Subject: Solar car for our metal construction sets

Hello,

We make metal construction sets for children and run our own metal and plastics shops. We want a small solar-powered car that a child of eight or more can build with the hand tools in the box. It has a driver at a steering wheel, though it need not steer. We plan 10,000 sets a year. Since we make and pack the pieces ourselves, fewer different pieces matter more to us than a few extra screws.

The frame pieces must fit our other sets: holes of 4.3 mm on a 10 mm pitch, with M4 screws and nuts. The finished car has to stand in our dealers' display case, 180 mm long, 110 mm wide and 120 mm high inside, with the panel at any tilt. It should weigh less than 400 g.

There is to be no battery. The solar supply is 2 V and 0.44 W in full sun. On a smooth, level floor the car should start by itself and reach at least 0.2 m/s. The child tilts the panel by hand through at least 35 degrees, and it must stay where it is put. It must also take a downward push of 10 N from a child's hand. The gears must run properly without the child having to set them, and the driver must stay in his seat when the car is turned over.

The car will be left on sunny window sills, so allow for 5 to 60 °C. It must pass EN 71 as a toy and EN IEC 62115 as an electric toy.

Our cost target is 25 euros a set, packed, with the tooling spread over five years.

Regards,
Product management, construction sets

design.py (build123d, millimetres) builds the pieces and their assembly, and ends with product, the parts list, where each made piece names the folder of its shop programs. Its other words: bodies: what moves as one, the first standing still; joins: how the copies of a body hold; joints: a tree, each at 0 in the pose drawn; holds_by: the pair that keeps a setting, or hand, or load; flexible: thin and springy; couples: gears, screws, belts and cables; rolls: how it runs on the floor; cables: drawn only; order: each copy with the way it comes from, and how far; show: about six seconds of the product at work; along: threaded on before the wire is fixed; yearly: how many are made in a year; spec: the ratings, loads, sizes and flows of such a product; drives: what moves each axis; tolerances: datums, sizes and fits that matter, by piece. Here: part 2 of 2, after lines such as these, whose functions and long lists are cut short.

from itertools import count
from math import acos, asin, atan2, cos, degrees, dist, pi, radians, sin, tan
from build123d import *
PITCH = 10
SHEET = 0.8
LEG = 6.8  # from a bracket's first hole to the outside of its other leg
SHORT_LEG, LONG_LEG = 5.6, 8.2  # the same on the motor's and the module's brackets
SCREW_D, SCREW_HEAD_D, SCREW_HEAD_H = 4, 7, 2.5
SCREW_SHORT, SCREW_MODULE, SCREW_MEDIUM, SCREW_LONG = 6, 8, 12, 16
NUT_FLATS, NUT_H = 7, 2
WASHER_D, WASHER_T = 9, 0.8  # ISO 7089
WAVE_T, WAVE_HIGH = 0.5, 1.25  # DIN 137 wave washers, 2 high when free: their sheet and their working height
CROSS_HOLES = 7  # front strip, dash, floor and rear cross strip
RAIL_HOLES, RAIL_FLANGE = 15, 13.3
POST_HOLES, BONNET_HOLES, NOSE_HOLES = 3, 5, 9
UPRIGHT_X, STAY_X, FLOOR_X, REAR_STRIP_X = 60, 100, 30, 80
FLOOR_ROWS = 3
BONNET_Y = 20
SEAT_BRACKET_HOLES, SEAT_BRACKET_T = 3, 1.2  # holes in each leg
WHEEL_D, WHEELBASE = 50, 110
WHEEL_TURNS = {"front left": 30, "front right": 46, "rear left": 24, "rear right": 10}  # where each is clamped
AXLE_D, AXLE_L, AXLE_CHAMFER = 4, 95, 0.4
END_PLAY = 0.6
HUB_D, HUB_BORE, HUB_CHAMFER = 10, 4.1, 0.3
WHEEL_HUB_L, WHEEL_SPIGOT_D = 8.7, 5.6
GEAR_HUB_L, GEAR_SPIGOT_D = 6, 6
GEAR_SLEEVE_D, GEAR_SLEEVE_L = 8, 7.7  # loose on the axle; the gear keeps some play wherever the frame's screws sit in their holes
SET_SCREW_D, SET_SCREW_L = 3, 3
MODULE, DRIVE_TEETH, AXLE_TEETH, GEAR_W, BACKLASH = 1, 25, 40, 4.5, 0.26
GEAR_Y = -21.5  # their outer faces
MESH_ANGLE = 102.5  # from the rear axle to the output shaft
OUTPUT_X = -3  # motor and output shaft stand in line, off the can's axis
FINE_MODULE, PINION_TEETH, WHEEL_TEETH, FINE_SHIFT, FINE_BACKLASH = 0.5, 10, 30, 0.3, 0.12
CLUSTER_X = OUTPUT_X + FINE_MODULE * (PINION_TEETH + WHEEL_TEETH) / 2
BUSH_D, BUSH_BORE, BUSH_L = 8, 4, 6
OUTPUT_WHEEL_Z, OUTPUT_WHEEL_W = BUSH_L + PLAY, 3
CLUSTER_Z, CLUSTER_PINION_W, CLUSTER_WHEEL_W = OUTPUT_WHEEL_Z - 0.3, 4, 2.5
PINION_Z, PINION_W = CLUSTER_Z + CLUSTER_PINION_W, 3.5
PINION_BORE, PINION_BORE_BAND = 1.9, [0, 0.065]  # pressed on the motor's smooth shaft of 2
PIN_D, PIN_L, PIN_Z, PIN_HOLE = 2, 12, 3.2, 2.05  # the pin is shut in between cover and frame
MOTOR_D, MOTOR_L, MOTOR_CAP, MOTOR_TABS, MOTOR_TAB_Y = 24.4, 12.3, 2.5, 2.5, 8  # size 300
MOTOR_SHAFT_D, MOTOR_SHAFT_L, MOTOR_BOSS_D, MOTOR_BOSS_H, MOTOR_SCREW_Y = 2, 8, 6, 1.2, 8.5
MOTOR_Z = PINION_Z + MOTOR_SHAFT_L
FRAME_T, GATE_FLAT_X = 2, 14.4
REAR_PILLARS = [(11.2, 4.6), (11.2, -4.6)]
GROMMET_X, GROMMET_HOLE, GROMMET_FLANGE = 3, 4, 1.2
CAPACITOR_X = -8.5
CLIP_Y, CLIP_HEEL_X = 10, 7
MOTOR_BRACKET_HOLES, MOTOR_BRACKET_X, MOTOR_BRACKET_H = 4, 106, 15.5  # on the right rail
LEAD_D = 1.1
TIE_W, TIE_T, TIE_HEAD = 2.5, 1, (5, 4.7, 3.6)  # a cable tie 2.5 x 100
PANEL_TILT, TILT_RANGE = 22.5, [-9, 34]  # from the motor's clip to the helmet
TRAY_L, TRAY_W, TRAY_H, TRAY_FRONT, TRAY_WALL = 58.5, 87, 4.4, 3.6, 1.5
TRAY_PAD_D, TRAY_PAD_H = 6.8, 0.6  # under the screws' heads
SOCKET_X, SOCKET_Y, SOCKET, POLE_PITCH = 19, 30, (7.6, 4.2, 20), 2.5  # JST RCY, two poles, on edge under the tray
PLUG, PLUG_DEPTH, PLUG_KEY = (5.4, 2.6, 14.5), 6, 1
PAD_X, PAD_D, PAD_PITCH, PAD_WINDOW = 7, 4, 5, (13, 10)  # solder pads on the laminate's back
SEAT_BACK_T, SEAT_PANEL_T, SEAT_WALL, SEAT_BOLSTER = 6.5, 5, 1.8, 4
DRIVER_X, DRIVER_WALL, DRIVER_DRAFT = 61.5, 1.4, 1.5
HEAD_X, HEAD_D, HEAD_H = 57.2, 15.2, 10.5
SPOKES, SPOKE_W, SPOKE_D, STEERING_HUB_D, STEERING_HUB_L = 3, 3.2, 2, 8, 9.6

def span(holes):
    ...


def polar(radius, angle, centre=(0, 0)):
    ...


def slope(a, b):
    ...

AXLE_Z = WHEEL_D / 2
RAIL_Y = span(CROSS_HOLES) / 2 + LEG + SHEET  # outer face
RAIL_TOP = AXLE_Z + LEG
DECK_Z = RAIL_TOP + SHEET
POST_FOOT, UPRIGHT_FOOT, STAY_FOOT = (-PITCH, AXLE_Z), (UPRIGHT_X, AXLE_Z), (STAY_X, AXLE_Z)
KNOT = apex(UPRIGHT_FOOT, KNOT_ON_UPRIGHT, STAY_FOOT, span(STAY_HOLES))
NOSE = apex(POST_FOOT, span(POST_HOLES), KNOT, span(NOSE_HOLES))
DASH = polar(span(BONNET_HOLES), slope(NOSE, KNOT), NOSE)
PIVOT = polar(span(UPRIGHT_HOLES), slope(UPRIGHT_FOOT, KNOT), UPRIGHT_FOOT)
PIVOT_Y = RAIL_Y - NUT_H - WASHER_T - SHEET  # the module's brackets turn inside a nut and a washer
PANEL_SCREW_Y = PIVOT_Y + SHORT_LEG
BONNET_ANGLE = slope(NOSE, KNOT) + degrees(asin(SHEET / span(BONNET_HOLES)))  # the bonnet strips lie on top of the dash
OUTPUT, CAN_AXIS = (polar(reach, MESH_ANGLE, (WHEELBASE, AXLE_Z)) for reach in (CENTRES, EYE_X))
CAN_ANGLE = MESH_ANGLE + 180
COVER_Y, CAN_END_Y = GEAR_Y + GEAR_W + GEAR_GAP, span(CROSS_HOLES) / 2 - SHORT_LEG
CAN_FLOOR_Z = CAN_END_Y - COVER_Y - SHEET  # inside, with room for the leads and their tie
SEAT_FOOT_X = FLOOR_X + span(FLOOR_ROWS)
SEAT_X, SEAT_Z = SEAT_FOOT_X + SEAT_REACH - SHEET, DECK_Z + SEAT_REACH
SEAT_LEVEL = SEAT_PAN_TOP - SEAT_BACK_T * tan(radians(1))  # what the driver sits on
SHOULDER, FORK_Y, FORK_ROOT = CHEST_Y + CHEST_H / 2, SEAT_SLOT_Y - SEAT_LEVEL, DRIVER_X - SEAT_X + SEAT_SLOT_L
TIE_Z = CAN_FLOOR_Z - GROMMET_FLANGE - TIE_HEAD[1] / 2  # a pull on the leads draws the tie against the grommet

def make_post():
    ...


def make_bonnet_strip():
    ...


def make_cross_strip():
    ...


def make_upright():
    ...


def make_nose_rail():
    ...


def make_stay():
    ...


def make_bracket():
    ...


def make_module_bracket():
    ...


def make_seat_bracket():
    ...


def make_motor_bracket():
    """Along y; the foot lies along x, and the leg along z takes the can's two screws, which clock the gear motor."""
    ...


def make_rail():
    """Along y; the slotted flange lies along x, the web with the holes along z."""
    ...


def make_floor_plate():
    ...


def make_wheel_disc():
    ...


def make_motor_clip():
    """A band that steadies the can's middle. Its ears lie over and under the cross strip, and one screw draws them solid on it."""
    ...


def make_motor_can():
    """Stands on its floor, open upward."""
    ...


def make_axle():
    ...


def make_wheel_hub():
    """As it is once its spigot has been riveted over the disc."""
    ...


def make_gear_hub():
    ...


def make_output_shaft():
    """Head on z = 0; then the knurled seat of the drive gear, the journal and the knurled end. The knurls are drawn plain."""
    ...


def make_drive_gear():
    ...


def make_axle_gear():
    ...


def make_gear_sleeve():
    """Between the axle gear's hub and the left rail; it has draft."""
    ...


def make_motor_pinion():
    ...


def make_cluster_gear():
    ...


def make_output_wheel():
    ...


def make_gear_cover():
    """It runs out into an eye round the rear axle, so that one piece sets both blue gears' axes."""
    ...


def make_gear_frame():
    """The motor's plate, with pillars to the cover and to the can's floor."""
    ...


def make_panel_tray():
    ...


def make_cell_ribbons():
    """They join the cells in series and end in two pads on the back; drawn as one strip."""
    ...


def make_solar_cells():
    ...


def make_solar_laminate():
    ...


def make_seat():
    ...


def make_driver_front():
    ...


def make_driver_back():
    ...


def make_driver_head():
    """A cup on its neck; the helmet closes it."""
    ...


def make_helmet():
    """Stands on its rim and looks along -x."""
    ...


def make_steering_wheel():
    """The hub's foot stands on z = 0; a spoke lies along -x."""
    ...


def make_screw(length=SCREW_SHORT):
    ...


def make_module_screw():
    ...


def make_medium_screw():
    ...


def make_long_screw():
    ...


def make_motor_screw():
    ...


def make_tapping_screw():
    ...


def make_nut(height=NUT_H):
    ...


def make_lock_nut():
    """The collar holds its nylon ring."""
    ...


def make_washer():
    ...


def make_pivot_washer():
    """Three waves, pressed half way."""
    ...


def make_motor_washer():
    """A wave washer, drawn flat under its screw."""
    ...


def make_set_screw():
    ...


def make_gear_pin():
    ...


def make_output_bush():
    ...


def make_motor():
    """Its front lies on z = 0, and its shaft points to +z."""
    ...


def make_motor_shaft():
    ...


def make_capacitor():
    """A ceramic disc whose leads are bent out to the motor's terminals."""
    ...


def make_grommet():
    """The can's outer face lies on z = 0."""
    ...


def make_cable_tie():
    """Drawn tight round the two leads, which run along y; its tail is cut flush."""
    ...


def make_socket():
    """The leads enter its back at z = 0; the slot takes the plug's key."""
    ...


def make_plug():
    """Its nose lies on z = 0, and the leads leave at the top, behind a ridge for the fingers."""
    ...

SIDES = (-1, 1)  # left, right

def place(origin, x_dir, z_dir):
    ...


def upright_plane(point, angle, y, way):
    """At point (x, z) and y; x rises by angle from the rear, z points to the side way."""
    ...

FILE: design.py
def beside(point, angle, out, side):
    return upright_plane(point, angle, side * out, side)


BONNET = Pos(NOSE[0], 0, NOSE[1]) * Rot(0, -BONNET_ANGLE, 0)
DASH_X, CROSS_Y, BRACKET_Y = span(BONNET_HOLES), span(CROSS_HOLES) / 2, RAIL_Y - SHEET
STEERING = BONNET * place((DASH_X + LEG, 0, 2 * LEG), (0, -1, 0), (1, 0, 0))
HINGE = Pos(PIVOT[0], 0, PIVOT[1]) * Rot(0, PANEL_TILT, 0)
PANEL = HINGE * Pos(0, 0, LONG_LEG)
OUTLET = PANEL * place((SOCKET_X, SOCKET_Y, -SOCKET[0] / 2), (0, 0, -1), (1, 0, 0))
PLUGGED = OUTLET * Pos(0, 0, SOCKET[2] - PLUG_DEPTH)
CLIP = Pos(REAR_STRIP_X, CLIP_Y, DECK_Z)
GEARBOX = upright_plane(CAN_AXIS, CAN_ANGLE, COVER_Y, 1)
MOTOR = GEARBOX * Pos(OUTPUT_X, 0, MOTOR_Z) * Rot(180, 0, 0)
CAN = GEARBOX * Pos(0, 0, CAN_FLOOR_Z + SHEET) * Rot(180, 0, 0)
SEAT = place((SEAT_X, 0, SEAT_Z), (0, -1, 0), (-1, 0, 0))
DRIVER = SEAT * Pos(0, SEAT_LEVEL, SEAT_X - DRIVER_X)
HEAD = Pos(HEAD_X, 0, SEAT_Z + SEAT_LEVEL + SHOULDER)
DRIVE_GEAR = upright_plane(OUTPUT, MESH_ANGLE - 10 * 360 / DRIVE_TEETH, GEAR_Y, 1)
AXLE_GEAR = upright_plane((WHEELBASE, AXLE_Z), MESH_ANGLE - 8 * 360 / AXLE_TEETH, GEAR_Y, 1)
GEAR_HUB = AXLE_GEAR * Rot(0, 0, 90)
WHEELS = [beside((WHEELBASE * name.startswith("rear"), AXLE_Z), turn, RAIL_Y + END_PLAY / 2 + WHEEL_HUB_L, 1 if name.endswith("right") else -1)
          for name, turn in WHEEL_TURNS.items()]
SET_SCREWS = [at * place((SET_SCREW_L + AXLE_D / 2, 0, -length / 2), (0, 0, 1), (1, 0, 0))
              for at, length in [*((wheel, WHEEL_HUB_L) for wheel in WHEELS), (GEAR_HUB, GEAR_HUB_L)]]
BRACKETS = [*(BONNET * place((-LEG, s * BRACKET_Y, 0), (1, 0, 0), (0, -s, 0)) for s in SIDES),  # nose corners
            *(BONNET * place((DASH_X, s * BRACKET_Y, LEG - SHEET), (0, 0, -1), (0, -s, 0)) for s in SIDES),  # dash ends
            *(BONNET * place((-LEG, s * BONNET_Y, LEG), (1, 0, 0), (0, 0, -1)) for s in SIDES),  # bonnet strips
            BONNET * place((DASH_X + LEG, 0, LEG), (-1, 0, 0), (0, 0, 1))]  # steering wheel

# Screwed joints: the place of each screw's head (z out, x along its slot), and the stack that it clamps
UPRIGHT_ANGLE = slope(UPRIGHT_FOOT, KNOT)
PIVOTS = [beside(PIVOT, -PANEL_TILT - 90, PIVOT_Y, s) for s in SIDES]  # on the inner faces of the module's brackets
WASHERS = [*(beside(STAY_FOOT, 0, RAIL_Y, s) for s in SIDES), *(at * Pos(0, 0, SHEET) for at in PIVOTS)]
SHORT_BOLTS = {
    "floor": ([Pos(FLOOR_X + k * PITCH, s * CROSS_Y, DECK_Z) * Rot(0, 0, 90) for s in SIDES for k in (0, 1)], 2 * SHEET),
    "rear strip": ([Pos(REAR_STRIP_X, s * CROSS_Y, DECK_Z) * Rot(0, 0, 90) for s in SIDES], 2 * SHEET),
    "upright foot": ([beside(UPRIGHT_FOOT, 90, RAIL_Y + SHEET, s) for s in SIDES], 2 * SHEET),
    "stay foot": ([beside(STAY_FOOT, 90, RAIL_Y + WASHER_T + SHEET, s) for s in SIDES], 2 * SHEET + WASHER_T),
    "post foot": ([beside(POST_FOOT, 90, RAIL_Y + SHEET, s) for s in SIDES], 2 * SHEET),
    "knot": ([beside(KNOT, UPRIGHT_ANGLE, RAIL_Y + 2 * SHEET, s) for s in SIDES], 3 * SHEET),
    "nose corner": ([beside(NOSE, BONNET_ANGLE, RAIL_Y + SHEET, s) for s in SIDES], 3 * SHEET),
    "dash side": ([beside(DASH, BONNET_ANGLE - 90, RAIL_Y, s) for s in SIDES], 2 * SHEET),
    "front end": ([BONNET * place((-LEG - SHEET, s * CROSS_Y, 0), (0, -s, 0), (-1, 0, 0)) for s in SIDES], 2 * SHEET),
    "dash end": ([BONNET * place((DASH_X, s * CROSS_Y, LEG), (0, -s, 0), (0, 0, 1)) for s in SIDES], 2 * SHEET),
    "front middle": ([BONNET * place((-LEG - SHEET, s * BONNET_Y, 0), (0, 0, -1), (-1, 0, 0)) for s in SIDES], 2 * SHEET),
    "bonnet front": ([BONNET * Pos(0, s * BONNET_Y, LEG + SHEET) for s in SIDES], 2 * SHEET),
    "bonnet rear": ([BONNET * Pos(DASH_X, s * BONNET_Y, LEG + SHEET) for s in SIDES], 2 * SHEET),
    "dash middle": ([BONNET * Pos(DASH_X, 0, LEG + SHEET)], 2 * SHEET),
    "seat foot": ([Pos(SEAT_FOOT_X, 0, DECK_Z + SEAT_BRACKET_T)], SEAT_BRACKET_T + SHEET),
    "motor bracket": ([Pos(MOTOR_BRACKET_X + s * span(MOTOR_BRACKET_HOLES) / 2, CROSS_Y, DECK_Z) for s in SIDES], 2 * SHEET),
    "clip ears": ([CLIP * Pos(0, 0, SHEET)], 3 * SHEET),
}
MODULE_BOLTS = {"module": ([PANEL * place((0, s * PANEL_SCREW_Y, TRAY_H + TRAY_PAD_H), (0, s, 0), (0, 0, 1)) for s in SIDES],
                           TRAY_PAD_H + TRAY_H + SHEET)}
MEDIUM_BOLTS = {
    "pivot": ([beside(PIVOT, UPRIGHT_ANGLE, RAIL_Y + SHEET, s) for s in SIDES], SHEET),  # each is a stud, locked on its upright
    "seat": ([SEAT * Pos(0, 0, SEAT_PANEL_T)], SEAT_PANEL_T + SEAT_BRACKET_T),
}
LONG_BOLTS = {"steering": ([STEERING * Pos(0, 0, -SHEET) * Rot(180, 0, 0) * Rot(0, 0, 45)], SHEET + STEERING_HUB_L)}


def heads(bolts):
    return [head for places, _ in bolts.values() for head in places]


NUTS = [head * Pos(0, 0, -grip - NUT_H) * Rot(0, 0, 30)
        for places, grip in (SHORT_BOLTS | MODULE_BOLTS | MEDIUM_BOLTS | LONG_BOLTS).values() for head in places]

if __name__ == "__main__":
    rail, post, nose_rail, stay = make_rail(), make_post(), make_nose_rail(), make_stay()
    cross_strip, upright, bonnet_strip = make_cross_strip(), make_upright(), make_bonnet_strip()
    bracket, module_bracket = make_bracket(), make_module_bracket()
    axle, disc, wheel_hub, set_screw = make_axle(), make_wheel_disc(), make_wheel_hub(), make_set_screw()
    screw, module_screw, medium_screw = make_screw(), make_module_screw(), make_medium_screw()
    nut, lock_nut, tapping_screw, motor_screw = make_nut(), make_lock_nut(), make_tapping_screw(), make_motor_screw()
    washer, motor_washer, pivot_washer = make_washer(), make_motor_washer(), make_pivot_washer()
    rail_middle = POST_FOOT[0] + span(RAIL_HOLES) / 2
    assembly = Compound(children=[
        *[place((rail_middle, s * RAIL_Y, RAIL_TOP), (0, -s, 0), (0, 0, -1)) * rail for s in SIDES],  # Rail
        Pos(FLOOR_X + span(FLOOR_ROWS) / 2, 0, RAIL_TOP) * make_floor_plate(),  # Floor plate-1
        Pos(REAR_STRIP_X, -CROSS_Y, RAIL_TOP) * Rot(0, 0, 90) * cross_strip,  # Cross strip-1
        BONNET * place((-LEG, -CROSS_Y, 0), (0, 1, 0), (-1, 0, 0)) * cross_strip,  # Cross strip-2
        BONNET * Pos(DASH_X, -CROSS_Y, LEG - SHEET) * Rot(0, 0, 90) * cross_strip,  # Cross strip-3
        *[beside(POST_FOOT, slope(POST_FOOT, NOSE), RAIL_Y, s) * post for s in SIDES],  # Post
        *[beside(UPRIGHT_FOOT, UPRIGHT_ANGLE, RAIL_Y, s) * upright for s in SIDES],  # Upright
        *[beside(NOSE, slope(NOSE, KNOT), RAIL_Y - SHEET, s) * nose_rail for s in SIDES],  # Nose rail
        *[beside(KNOT, slope(KNOT, STAY_FOOT), RAIL_Y + SHEET, s) * stay for s in SIDES],  # Stay
        *[BONNET * Pos(0, s * BONNET_Y, LEG) * bonnet_strip for s in SIDES],  # Bonnet strip
        *[at * bracket for at in BRACKETS],  # Bracket
        *[HINGE * place((0, s * PIVOT_Y, LONG_LEG), (0, 0, -1), (0, s, 0)) * module_bracket for s in SIDES],  # Module bracket
        place((SEAT_X + SEAT_BRACKET_T, 0, DECK_Z), (-1, 0, 0), (0, 0, 1)) * make_seat_bracket(),  # Seat bracket-1
        *[upright_plane((x, AXLE_Z), 0, 0, 1) * axle for x in (0, WHEELBASE)],  # Axle
        *[at * disc for at in WHEELS],  # Wheel disc
        *[at * wheel_hub for at in WHEELS],  # Wheel hub
        *[at * set_screw for at in SET_SCREWS],  # Set screw
        AXLE_GEAR * make_axle_gear(),  # Axle gear-1
        GEAR_HUB * make_gear_hub(),  # Gear hub-1
        AXLE_GEAR * Pos(0, 0, -GEAR_HUB_L - GEAR_SLEEVE_L) * make_gear_sleeve(),  # Gear sleeve-1
        DRIVE_GEAR * make_drive_gear(),  # Drive gear-1
        DRIVE_GEAR * make_output_shaft(),  # Output shaft-1
        GEARBOX * make_gear_cover(),  # Gear cover-1
        GEARBOX * make_gear_frame(),  # Gear frame-1
        GEARBOX * Pos(OUTPUT_X, 0) * make_output_bush(),  # Output bush-1
        GEARBOX * Pos(OUTPUT_X, 0, OUTPUT_WHEEL_Z) * Rot(0, 0, 180 / WHEEL_TEETH) * make_output_wheel(),  # Output wheel-1
        GEARBOX * Pos(CLUSTER_X, 0, CLUSTER_Z) * make_cluster_gear(),  # Cluster gear-1
        GEARBOX * Pos(CLUSTER_X, 0, PIN_Z) * make_gear_pin(),  # Gear pin-1
        GEARBOX * Pos(OUTPUT_X, 0, PINION_Z) * Rot(0, 0, 180 / PINION_TEETH) * make_motor_pinion(),  # Motor pinion-1
        MOTOR * make_motor(),  # Motor-1
        MOTOR * make_motor_shaft(),  # Motor shaft-1
        *[MOTOR * Pos(0, s * MOTOR_SCREW_Y, FRAME_T) * motor_washer for s in SIDES],  # Motor washer
        *[MOTOR * Pos(0, s * MOTOR_SCREW_Y, FRAME_T + WAVE_T) * motor_screw for s in SIDES],  # Motor screw
        GEARBOX * Pos(CAPACITOR_X, 0, MOTOR_Z + MOTOR_L + 1.2) * make_capacitor(),  # Capacitor-1
        CAN * make_motor_can(),  # Motor can-1
        GEARBOX * Pos(GROMMET_X, 0, CAN_FLOOR_Z + SHEET) * make_grommet(),  # Grommet-1
        *[GEARBOX * Pos(x, y, CAN_FLOOR_Z + 2 * SHEET) * tapping_screw for x, y in REAR_PILLARS],  # Tapping screw
        GEARBOX * Pos(GROMMET_X, 0, TIE_Z) * Rot(0, 0, -60) * Rot(-90, 0, 0) * make_cable_tie(),  # Cable tie-1
        CLIP * make_motor_clip(),  # Motor clip-1
        place((MOTOR_BRACKET_X, CAN_END_Y, RAIL_TOP), (0, 1, 0), (0, 0, 1)) * make_motor_bracket(),  # Motor bracket-1
        PANEL * make_panel_tray(),  # Panel tray-1
        PANEL * make_solar_laminate(),  # Solar laminate-1
        PANEL * make_solar_cells(),  # Solar cells-1
        PANEL * make_cell_ribbons(),  # Cell ribbons-1
        OUTLET * make_socket(),  # Socket-1
        PLUGGED * make_plug(),  # Plug-1
        *[at * washer for at in WASHERS],  # Washer
        *[at * Pos(0, 0, -WAVE_HIGH) * pivot_washer for at in PIVOTS],  # Pivot washer
        *[at * Pos(0, 0, -WAVE_HIGH) * Rot(180, 0, 0) * lock_nut for at in PIVOTS],  # Lock nut
        SEAT * make_seat(),  # Seat-1
        DRIVER * make_driver_front(),  # Driver front-1
        DRIVER * make_driver_back(),  # Driver back-1
        HEAD * make_driver_head(),  # Driver head-1
        HEAD * make_helmet(),  # Helmet-1
        STEERING * Rot(0, 0, 180) * make_steering_wheel(),  # Steering wheel-1
        *[at * screw for at in heads(SHORT_BOLTS)],  # Screw
        *[at * module_screw for at in heads(MODULE_BOLTS)],  # Module screw
        *[at * medium_screw for at in heads(MEDIUM_BOLTS)],  # Medium screw
        heads(LONG_BOLTS)[0] * make_long_screw(),  # Long screw-1
        *[at * nut for at in NUTS],  # Nut
    ])


# ---------------------------------------------------------------- product

def spot(at, x=0, y=0, z=0):
    return list((at * Pos(x, y, z)).position)


def way(at, x=0, y=0, z=1):
    return list((at * Pos(x, y, z)).position - at.position)


def copies(piece, *numbers):
    return [f"{piece}-{n}" for n in numbers]


def put(copy, direction=None, travel=20):
    return {"put": [copy]} | ({"from": list(direction), "travel": travel} if direction else {})


def from_outside(piece, first=1):
    """A left and a right copy, each from its own side."""
    return [put(f"{piece}-{first + k}", (0, s, 0)) for k, s in enumerate(SIDES)]


def name_bolts():
    """For each screwed joint: its screws' and nuts' names, and the heads' places."""
    names, nut_number = {}, count(1)
    for piece, bolts in (("Screw", SHORT_BOLTS), ("Module screw", MODULE_BOLTS), ("Medium screw", MEDIUM_BOLTS), ("Long screw", LONG_BOLTS)):
        screw_number = count(1)
        for joint, (places, _) in bolts.items():
            names[joint] = [(f"{piece}-{next(screw_number)}", f"Nut-{next(nut_number)}", head) for head in places]
    return names


BOLT_NAMES = name_bolts()


def group(name, *steps):
    return {"group": name, "steps": list(steps)}


def from_inside(piece, first=1):
    return [put(f"{piece}-{first + k}", (0, -s, 0), 10) for k, s in enumerate(SIDES)]


def bolted(*joints, slide=(), then=()):
    """Screw, then nut. In a tight place the nut is slid in first, and held while the screw is driven;
    its way out is slide, in the screw's own axes, and then, in the car's."""
    steps = []
    for screw_name, nut_name, head in (bolt for joint in joints for bolt in BOLT_NAMES[joint]):
        drive = put(screw_name, way(head), 18)
        if slide:
            steps += [{"put": [nut_name], "path": [*(way(head, *move) for move in slide), *then]}, drive]
        else:
            steps += [drive, put(nut_name, way(head, z=-1), SCREW_MEDIUM)]
    return steps


def hardware(joint):
    return [name for bolt in BOLT_NAMES[joint] for name in bolt[:2]]


def made(folder, material, finish, **more):
    return {"folder": folder, "material": material, "finish": finish} | more


def stamped(folder):
    return made(folder, "steel DC01", NICKEL)


def thread(male, d, pitch, start, end):
    return {"male": male, "d": d, "pitch": pitch, "from": list(start), "to": list(end)}


def kit_screw(length, grams):
    return {"bought": f"pan head screw M4x{length}, slot and cross recess, nickel plated", "material": "steel", "finish": NICKEL,
            "grams": grams, "threads": [thread(True, SCREW_D, 0.7, (0, 0, 0), (0, 0, -length))]}


def hub_thread(length):
    return [thread(False, SET_SCREW_D, 0.5, (HUB_D / 2, 0, -length / 2), (HUB_BORE / 2, 0, -length / 2))]


def tail(side, colour):
    """From one of the laminate's pads, slack, into the socket's back."""
    return {"d": LEAD_D, "finish": colour, "through": [
        ["module", spot(PANEL, PAD_X, SOCKET_Y + side * PAD_PITCH / 2, TRAY_WALL - LEAD_D / 2), way(PANEL, 1, 0, -0.3)],
        ["module", spot(OUTLET, side * POLE_PITCH / 2), way(OUTLET)]]}


def lead(side, colour):
    """From the plug, in a slack loop through grommet and tie, to one of the motor's terminals."""
    gap, (x, z) = side * LEAD_D / 2, CAN_AXIS
    loop_y, lead_z, bend_r = CAN_END_Y + 10 - gap, MOTOR_Z + MOTOR_L + 0.7, 3.4
    spread = side * 120
    return {"d": LEAD_D, "finish": colour, "through": [
        ["module", spot(PLUGGED, side * POLE_PITCH / 2, 0, PLUG[2]), way(PLUGGED)],
        ["frame", [x + 27, loop_y - 2, z], [0, 0, -1]],
        ["frame", [x + 10, loop_y, z - 15], [-1, 0, 0]],
        ["frame", [x - 8, loop_y + 1, z - 8], [0, 0, 1]],
        ["frame", spot(GEARBOX, GROMMET_X, gap, CAN_FLOOR_Z + SHEET + GROMMET_FLANGE), way(GEARBOX, z=-1)],
        ["frame", spot(GEARBOX, GROMMET_X, gap, TIE_Z - TIE_W / 2), way(GEARBOX, z=-1)],
        *(["frame", spot(GEARBOX, *at, lead_z), way(GEARBOX, *polar(1, spread), 0)]
          for at in (polar(bend_r, spread, (GROMMET_X, gap)), (OUTPUT_X + 1, side * MOTOR_TAB_Y)))]}


NICKEL, BLUE, BLACK = "nickel", "#0a96dc plastic", "black plastic"
MOTOR_NAME = "small brushed DC motor 300, 3 V, 3500 rpm"
MODULE_NAME = "small solar panel 2 V 0.44 W, 70 x 52 x 2.5, four cells under epoxy"
STAGE, FINAL_STAGE, EFFICIENCY = WHEEL_TEETH / PINION_TEETH, AXLE_TEETH / DRIVE_TEETH, 0.9**3
RATIO = STAGE**2 * FINAL_STAGE
MOTOR_TORQUE, START_TORQUE, MOTOR_RPM = 0.0005, 0.0014, 1600  # N m and speed of this 3 V motor on the module's 2 V and 0.22 A
LEFT, RIGHT, ABOVE, FRONT = (0, -1, 0), (0, 1, 0), (0, 0, 1), (-1, 0, 0)
BONNET_UP, BONNET_FRONT, PANEL_UP = way(BONNET), way(BONNET, -1, 0, 0), way(PANEL)

product = {
    "name": "Solar buggy, metal construction kit toy car",
    "yearly": 10000,
    "pieces": {
        "Rail": stamped("rail"),
        "Floor plate": stamped("floor_plate"),
        "Cross strip": stamped("cross_strip"),
        "Post": stamped("post"),
        "Upright": stamped("cross_strip"),
        "Nose rail": stamped("nose_rail"),
        "Stay": stamped("stay"),
        "Bonnet strip": stamped("bonnet_strip"),
        "Bracket": stamped("bracket"),
        "Module bracket": stamped("module_bracket"),
        "Seat bracket": stamped("seat_bracket"),
        "Motor bracket": stamped("motor_bracket"),
        "Wheel disc": stamped("wheel_disc"),
        "Motor clip": stamped("motor_clip"),
        "Motor can": stamped("motor_can"),
        "Axle": made("axle", "steel C45", NICKEL),
        "Wheel hub": made("wheel_hub", "cold-heading steel C10C", NICKEL, set=True, threads=hub_thread(WHEEL_HUB_L)),
        "Gear hub": made("gear_hub", "steel C45", NICKEL, threads=hub_thread(GEAR_HUB_L)),  # free of lead, as a toy must be
        "Output shaft": made("output_shaft", "cold-heading steel C10C", NICKEL),
        "Axle gear": made("axle_gear", "acetal (POM)", "#0a7cc8 plastic"),
        "Gear sleeve": made("gear_sleeve", "acetal (POM)", "white plastic"),
        "Drive gear": made("drive_gear", "acetal (POM)", "#0a7cc8 plastic"),
        "Output wheel": made("output_wheel", "acetal (POM)", "white plastic"),
        "Cluster gear": made("cluster_gear", "PA6", "white plastic"),
        "Motor pinion": made("motor_pinion", "acetal (POM)", "white plastic"),
        "Gear cover": made("gear_cover", "ABS", "#6e7075 plastic"),
        "Gear frame": made("gear_frame", "ABS", BLACK),
        "Panel tray": made("panel_tray", "ASA", BLACK),
        "Seat": made("seat", "ASA", BLUE),
        "Driver front": made("driver_front", "ASA", BLUE),
        "Driver back": made("driver_back", "ASA", BLUE),
        "Driver head": made("driver_head", "ASA", "#e6bf96 plastic"),
        "Helmet": made("helmet", "ASA", "#8e9cab plastic"),
        "Steering wheel": made("steering_wheel", "ASA", BLACK),
        "Screw": kit_screw(SCREW_SHORT, 1.2),
        "Module screw": kit_screw(SCREW_MODULE, 1.35),
        "Medium screw": kit_screw(SCREW_MEDIUM, 1.65),
        "Long screw": kit_screw(SCREW_LONG, 2),
        "Nut": {"bought": "ISO4035 M4", "finish": NICKEL},
        "Set screw": {"bought": "ISO4026 M3x3", "finish": NICKEL},
        "Lock nut": {"bought": "ISO10511 M4", "finish": NICKEL},
        "Washer": {"bought": "ISO7089 M4", "finish": NICKEL},
        "Pivot washer": {"bought": "wave spring washer DIN137 B 4.3 x 9 x 0.5, for M4", "material": "spring steel", "finish": "bright steel",
                         "grams": 0.193, "flexible": True},
        "Motor screw": {"bought": "ISO7045 M2x4"},
        "Motor washer": {"bought": "DIN137 M2"},
        "Tapping screw": {"bought": "TAPPING 2.2x6.5"},
        "Gear pin": {"bought": "ISO2338 2x12"},
        "Output bush": {"bought": "sintered bronze bush 4 x 8 x 6", "material": "sintered bronze SINT-A50, oil-soaked", "finish": "bronze", "grams": 1.5},
        "Grommet": {"bought": "rubber grommet for a 4 mm hole, 4 x 2.5, 1 mm panel", "material": "rubber", "finish": "black rubber", "grams": 0.1},
        "Cable tie": {"bought": "cable tie 2.5 x 100, nylon, 80 N", "material": "pa66", "finish": "natural white nylon", "grams": 0.3},
        "Socket": {"bought": "JST RCY socket with crimp contacts, 2 poles, 3 A, for wires", "material": "nylon", "finish": BLACK, "grams": 0.6},
        "Plug": {"bought": "JST RCY plug with crimp contacts, 2 poles, 3 A, keyed", "material": "nylon", "finish": BLACK, "grams": 0.3},
        "Capacitor": {"bought": "ceramic disc capacitor 100 nF 50 V, for suppression", "material": "ceramic", "finish": "#c8823c plastic", "grams": 0.1},
        "Motor": {"bought": MOTOR_NAME, "material": "steel", "finish": "zinc steel", "grams": 21.6,
                  "threads": [thread(False, 2, 0.4, (0, s * MOTOR_SCREW_Y, 0), (0, s * MOTOR_SCREW_Y, -3)) for s in SIDES]},
        "Motor shaft": {"bought": MOTOR_NAME, "material": "steel", "finish": "steel", "grams": 0.24},
        "Solar laminate": {"bought": MODULE_NAME, "material": "fibreglass and epoxy", "finish": "#2b3d4e plastic", "grams": 13.5},
        "Solar cells": {"bought": MODULE_NAME, "material": "silicon", "finish": "#4f7190 plastic", "grams": 2},
        "Cell ribbons": {"bought": MODULE_NAME, "material": "tinned copper", "finish": "tinned", "grams": 0.2},
    },
    "bodies": {
        "frame": [],
        "front axle": ["Axle-1", *(f"{piece}-{n}" for piece in ("Wheel disc", "Wheel hub", "Set screw") for n in (1, 2))],
        "rear axle": ["Axle-2", *(f"{piece}-{n}" for piece in ("Wheel disc", "Wheel hub", "Set screw") for n in (3, 4)),
                      "Axle gear-1", "Gear hub-1", "Set screw-5", "Gear sleeve-1"],
        "output": ["Output shaft-1", "Drive gear-1", "Output wheel-1"],
        "cluster": ["Cluster gear-1"],
        "rotor": ["Motor shaft-1", "Motor pinion-1"],
        "module": ["Panel tray-1", "Solar laminate-1", "Solar cells-1", "Cell ribbons-1", "Socket-1", "Plug-1",
                   *copies("Module bracket", 1, 2), *hardware("module")],
    },
    "joins": [
        *([f"Wheel hub-{n}", f"Wheel disc-{n}", "stake"] for n in range(1, len(WHEELS) + 1)),
        ["Gear hub-1", "Axle gear-1", "press"],
        ["Output shaft-1", "Drive gear-1", "press"],
        ["Output shaft-1", "Output wheel-1", "press"],
        ["Motor shaft-1", "Motor pinion-1", "press"],
        ["Output bush-1", "Gear cover-1", "press"],  # and shut in between the cover's boss and the output wheel
        ["Gear frame-1", "Gear cover-1", "glue"],
        ["Capacitor-1", "Motor-1", "solder"],
        ["Solar cells-1", "Solar laminate-1", "glue"],  # cast under the laminate's epoxy, which is not drawn over them
        ["Solar laminate-1", "Panel tray-1", "glue"],  # silicone, which lets them grow apart in the sun
        ["Socket-1", "Panel tray-1", "glue"],  # the same silicone covers the soldered pads
        ["Plug-1", "Socket-1", "press"],  # held by its contacts and friction lock, and pulled out by hand
        ["Driver front-1", "Driver back-1", "glue"],
        ["Driver head-1", "Driver front-1", "glue"],
        ["Helmet-1", "Driver head-1", "glue"],
        ["Driver back-1", "Seat-1", "snap"],
    ],
    "joints": [
        # The plated axles run straight in the rails' holes, with a drop of oil.
        {"name": "rear wheels", "type": "hinge", "on": "frame", "moves": "rear axle", "at": [WHEELBASE, 0, AXLE_Z], "axis": LEFT},
        {"name": "front wheels", "type": "hinge", "on": "frame", "moves": "front axle", "at": [0, 0, AXLE_Z], "axis": LEFT},
        {"name": "output shaft", "type": "hinge", "on": "frame", "moves": "output", "at": spot(GEARBOX, OUTPUT_X, 0, BUSH_L / 2), "axis": LEFT},
        {"name": "cluster gear", "type": "hinge", "on": "frame", "moves": "cluster", "at": spot(GEARBOX, CLUSTER_X, 0, PIN_Z + PIN_L / 2), "axis": LEFT},
        {"name": "motor", "type": "hinge", "on": "frame", "moves": "rotor", "at": spot(MOTOR), "axis": LEFT},
        {"name": "module tilt", "type": "hinge", "on": "frame", "moves": "module", "at": spot(HINGE), "axis": LEFT, "range": TILT_RANGE,
         "holds_by": ["Pivot washer-1", "Module bracket-1"]},  # lock nuts keep the wave washers half pressed; the right side holds alike
    ],
    "couples": [
        {"follows": "output shaft", "drive": "rear wheels", "ratio": -FINAL_STAGE, "between": ["Drive gear-1", "Axle gear-1"]},
        {"follows": "cluster gear", "drive": "output shaft", "ratio": -STAGE, "between": ["Cluster gear-1", "Output wheel-1"]},
        {"follows": "motor", "drive": "cluster gear", "ratio": -STAGE, "between": ["Motor pinion-1", "Cluster gear-1"]},
    ],
    "drives": [{"joint": "rear wheels", "by": ["Motor-1", "Motor shaft-1"], "rated": MOTOR_TORQUE * RATIO * EFFICIENCY,
                "peak": START_TORQUE * RATIO * EFFICIENCY, "speed": MOTOR_RPM * 6 / RATIO, "brake": False}],
    "rolls": {"along": [-1, 0, 0], "driven_by": "rear wheels",
              "wheels": [["front wheels", "Wheel disc-1"], ["front wheels", "Wheel disc-2"], ["rear wheels", "Wheel disc-3"], ["rear wheels", "Wheel disc-4"]]},
    # One rail: the module, 2 V and 0.22 A in full sun, feeds the 3 V motor. Two tails run from its pads to the socket, and the red (plus) and
    # black (minus) lead of 0.14 mm2 from the plug to the motor. The module limits a stalled motor to 0.22 A and 0.4 W, so there is no fuse.
    # Shade stops the car; the plug parts module and motor for building. No switch, brake or sensor.
    "cables": [cable(side, colour) for cable in (tail, lead) for side, colour in zip(SIDES, ("red plastic", "black plastic"))],
    "order": [
        put("Rail-1"), put("Floor plate-1", ABOVE), put("Rail-2", RIGHT), *bolted("floor"),
        put("Cross strip-1", ABOVE), *bolted("rear strip"),
        *from_outside("Upright"), *bolted("upright foot"),
        *from_inside("Nose rail"), *from_outside("Washer"), *from_outside("Stay"), *bolted("knot", "stay foot"),
        *from_outside("Post"), *bolted("post foot"),
        put("Bracket-1", RIGHT), put("Bracket-2", LEFT), *bolted("nose corner"),
        put("Cross strip-2", BONNET_FRONT), *bolted("front end", slide=[(10, 0, 0)]),
        put("Bracket-5", BONNET_UP), put("Bracket-6", BONNET_UP), *bolted("front middle"),
        put("Bracket-3", RIGHT), put("Bracket-4", LEFT), *bolted("dash side"),
        group("gear motor",
              put("Gear frame-1"), put("Gear pin-1", LEFT),
              group("motor", {"put": ["Motor-1", "Motor shaft-1"]}, put("Capacitor-1", RIGHT)),
              put("@motor", RIGHT, 30), *(put(f"{piece}-{n}", LEFT) for n in (1, 2) for piece in ("Motor washer", "Motor screw")),
              put("Motor pinion-1", LEFT), put("Cluster gear-1", LEFT),
              group("cover",
                    put("Gear cover-1"), put("Output bush-1", RIGHT),
                    group("output", put("Output shaft-1"), put("Drive gear-1", RIGHT)),
                    put("@output", LEFT), put("Output wheel-1", RIGHT)),
              put("@cover", LEFT),
              group("can", put("Motor can-1"), put("Grommet-1", RIGHT), put("Cable tie-1", LEFT, 45)),
              put("@can", RIGHT, 45), put("Motor clip-1", RIGHT, 25),
              put("Motor bracket-1", RIGHT), put("Tapping screw-1", RIGHT), put("Tapping screw-2", RIGHT)),
        {"put": ["@gear motor"], "path": [[12, 0, 0], [0, 0, 50]]},
        group("axle gear", put("Axle gear-1"), put("Gear hub-1", LEFT)),
        put("@axle gear", way(GEARBOX, 1, 0, 0), 40), put("Gear sleeve-1", way(GEARBOX, 1, 0, 0), 40),
        put("Axle-2", RIGHT, 100), put("Axle-1", RIGHT, 100),
        # The axle lines the gear motor up before it is screwed down
        *bolted("motor bracket", "clip ears"),
        # The cover's eye and the sleeve keep the axle gear in its place while it is locked
        put("Set screw-5", way(SET_SCREWS[-1]), 6),
        put("Seat bracket-1", ABOVE, 40), *bolted("seat foot"),
        put("Seat-1", ABOVE, 50), *bolted("seat", slide=[(0, 40, 0)]),
        group("driver", put("Driver back-1"), put("Driver front-1", FRONT), put("Driver head-1", ABOVE), put("Helmet-1", ABOVE)),
        put("@driver", FRONT, 25),
        put("Cross strip-3", BONNET_UP), *bolted("dash end", slide=[(10, 0, 0)], then=[(-15, 0, -4), (0, 0, 30)]),
        put("Bonnet strip-1", BONNET_UP), put("Bonnet strip-2", BONNET_UP),
        *bolted("bonnet front", slide=[(18, 0, 0)], then=[(0, 0, -50)]), *bolted("bonnet rear", slide=[(0, 0, -5)], then=[(-20, 0, -5), (0, 0, -50)]),
        put("Bracket-7", BONNET_UP), *bolted("dash middle"),
        put("Steering wheel-1", BONNET_UP, 40), *bolted("steering", slide=[(0, 0, -1)], then=[(0, 0, 40)]),
        *bolted("pivot"), *from_inside("Washer", 3),
        *({"put": [f"Module bracket-{n}"], "path": [[0, -10 * s, 0], [0, 0, 20]]} for n, s in enumerate(SIDES, 1)),
        *from_inside("Pivot washer"), *from_inside("Lock nut"),
        group("laminate", {"put": ["Solar laminate-1", "Solar cells-1", "Cell ribbons-1"]}),
        group("module", put("Panel tray-1"), put("@laminate", PANEL_UP, 15), put("Socket-1", way(PANEL, z=-1), 10)),
        put("@module", PANEL_UP), *bolted("module", slide=[(15, 0, 0)]), put("Plug-1", way(OUTLET), 8),
        *(step for n, wheel in enumerate(WHEELS, 1) for step in (
            group(f"wheel {n}", put(f"Wheel hub-{n}"), put(f"Wheel disc-{n}", way(wheel))),
            put(f"@wheel {n}", way(wheel)), put(f"Set screw-{n}", way(SET_SCREWS[n - 1]), 6))),
    ],
    "show": [{"move": {"module tilt": 25}, "seconds": 1}, {"move": {"module tilt": 0}, "seconds": 1},
             {"move": {"rear wheels": 1080}, "seconds": 4, "steady": True}],
    "tolerances": {"Motor pinion": {"features": [{"at": [0, 0, PINION_W / 2], "size": PINION_BORE_BAND}]}},
    "spec": {"grams": 345, "volts": 2, "watts": 0.44, "celsius": [5, 60], "size": [WHEELBASE + WHEEL_D, 96, 100]},
}
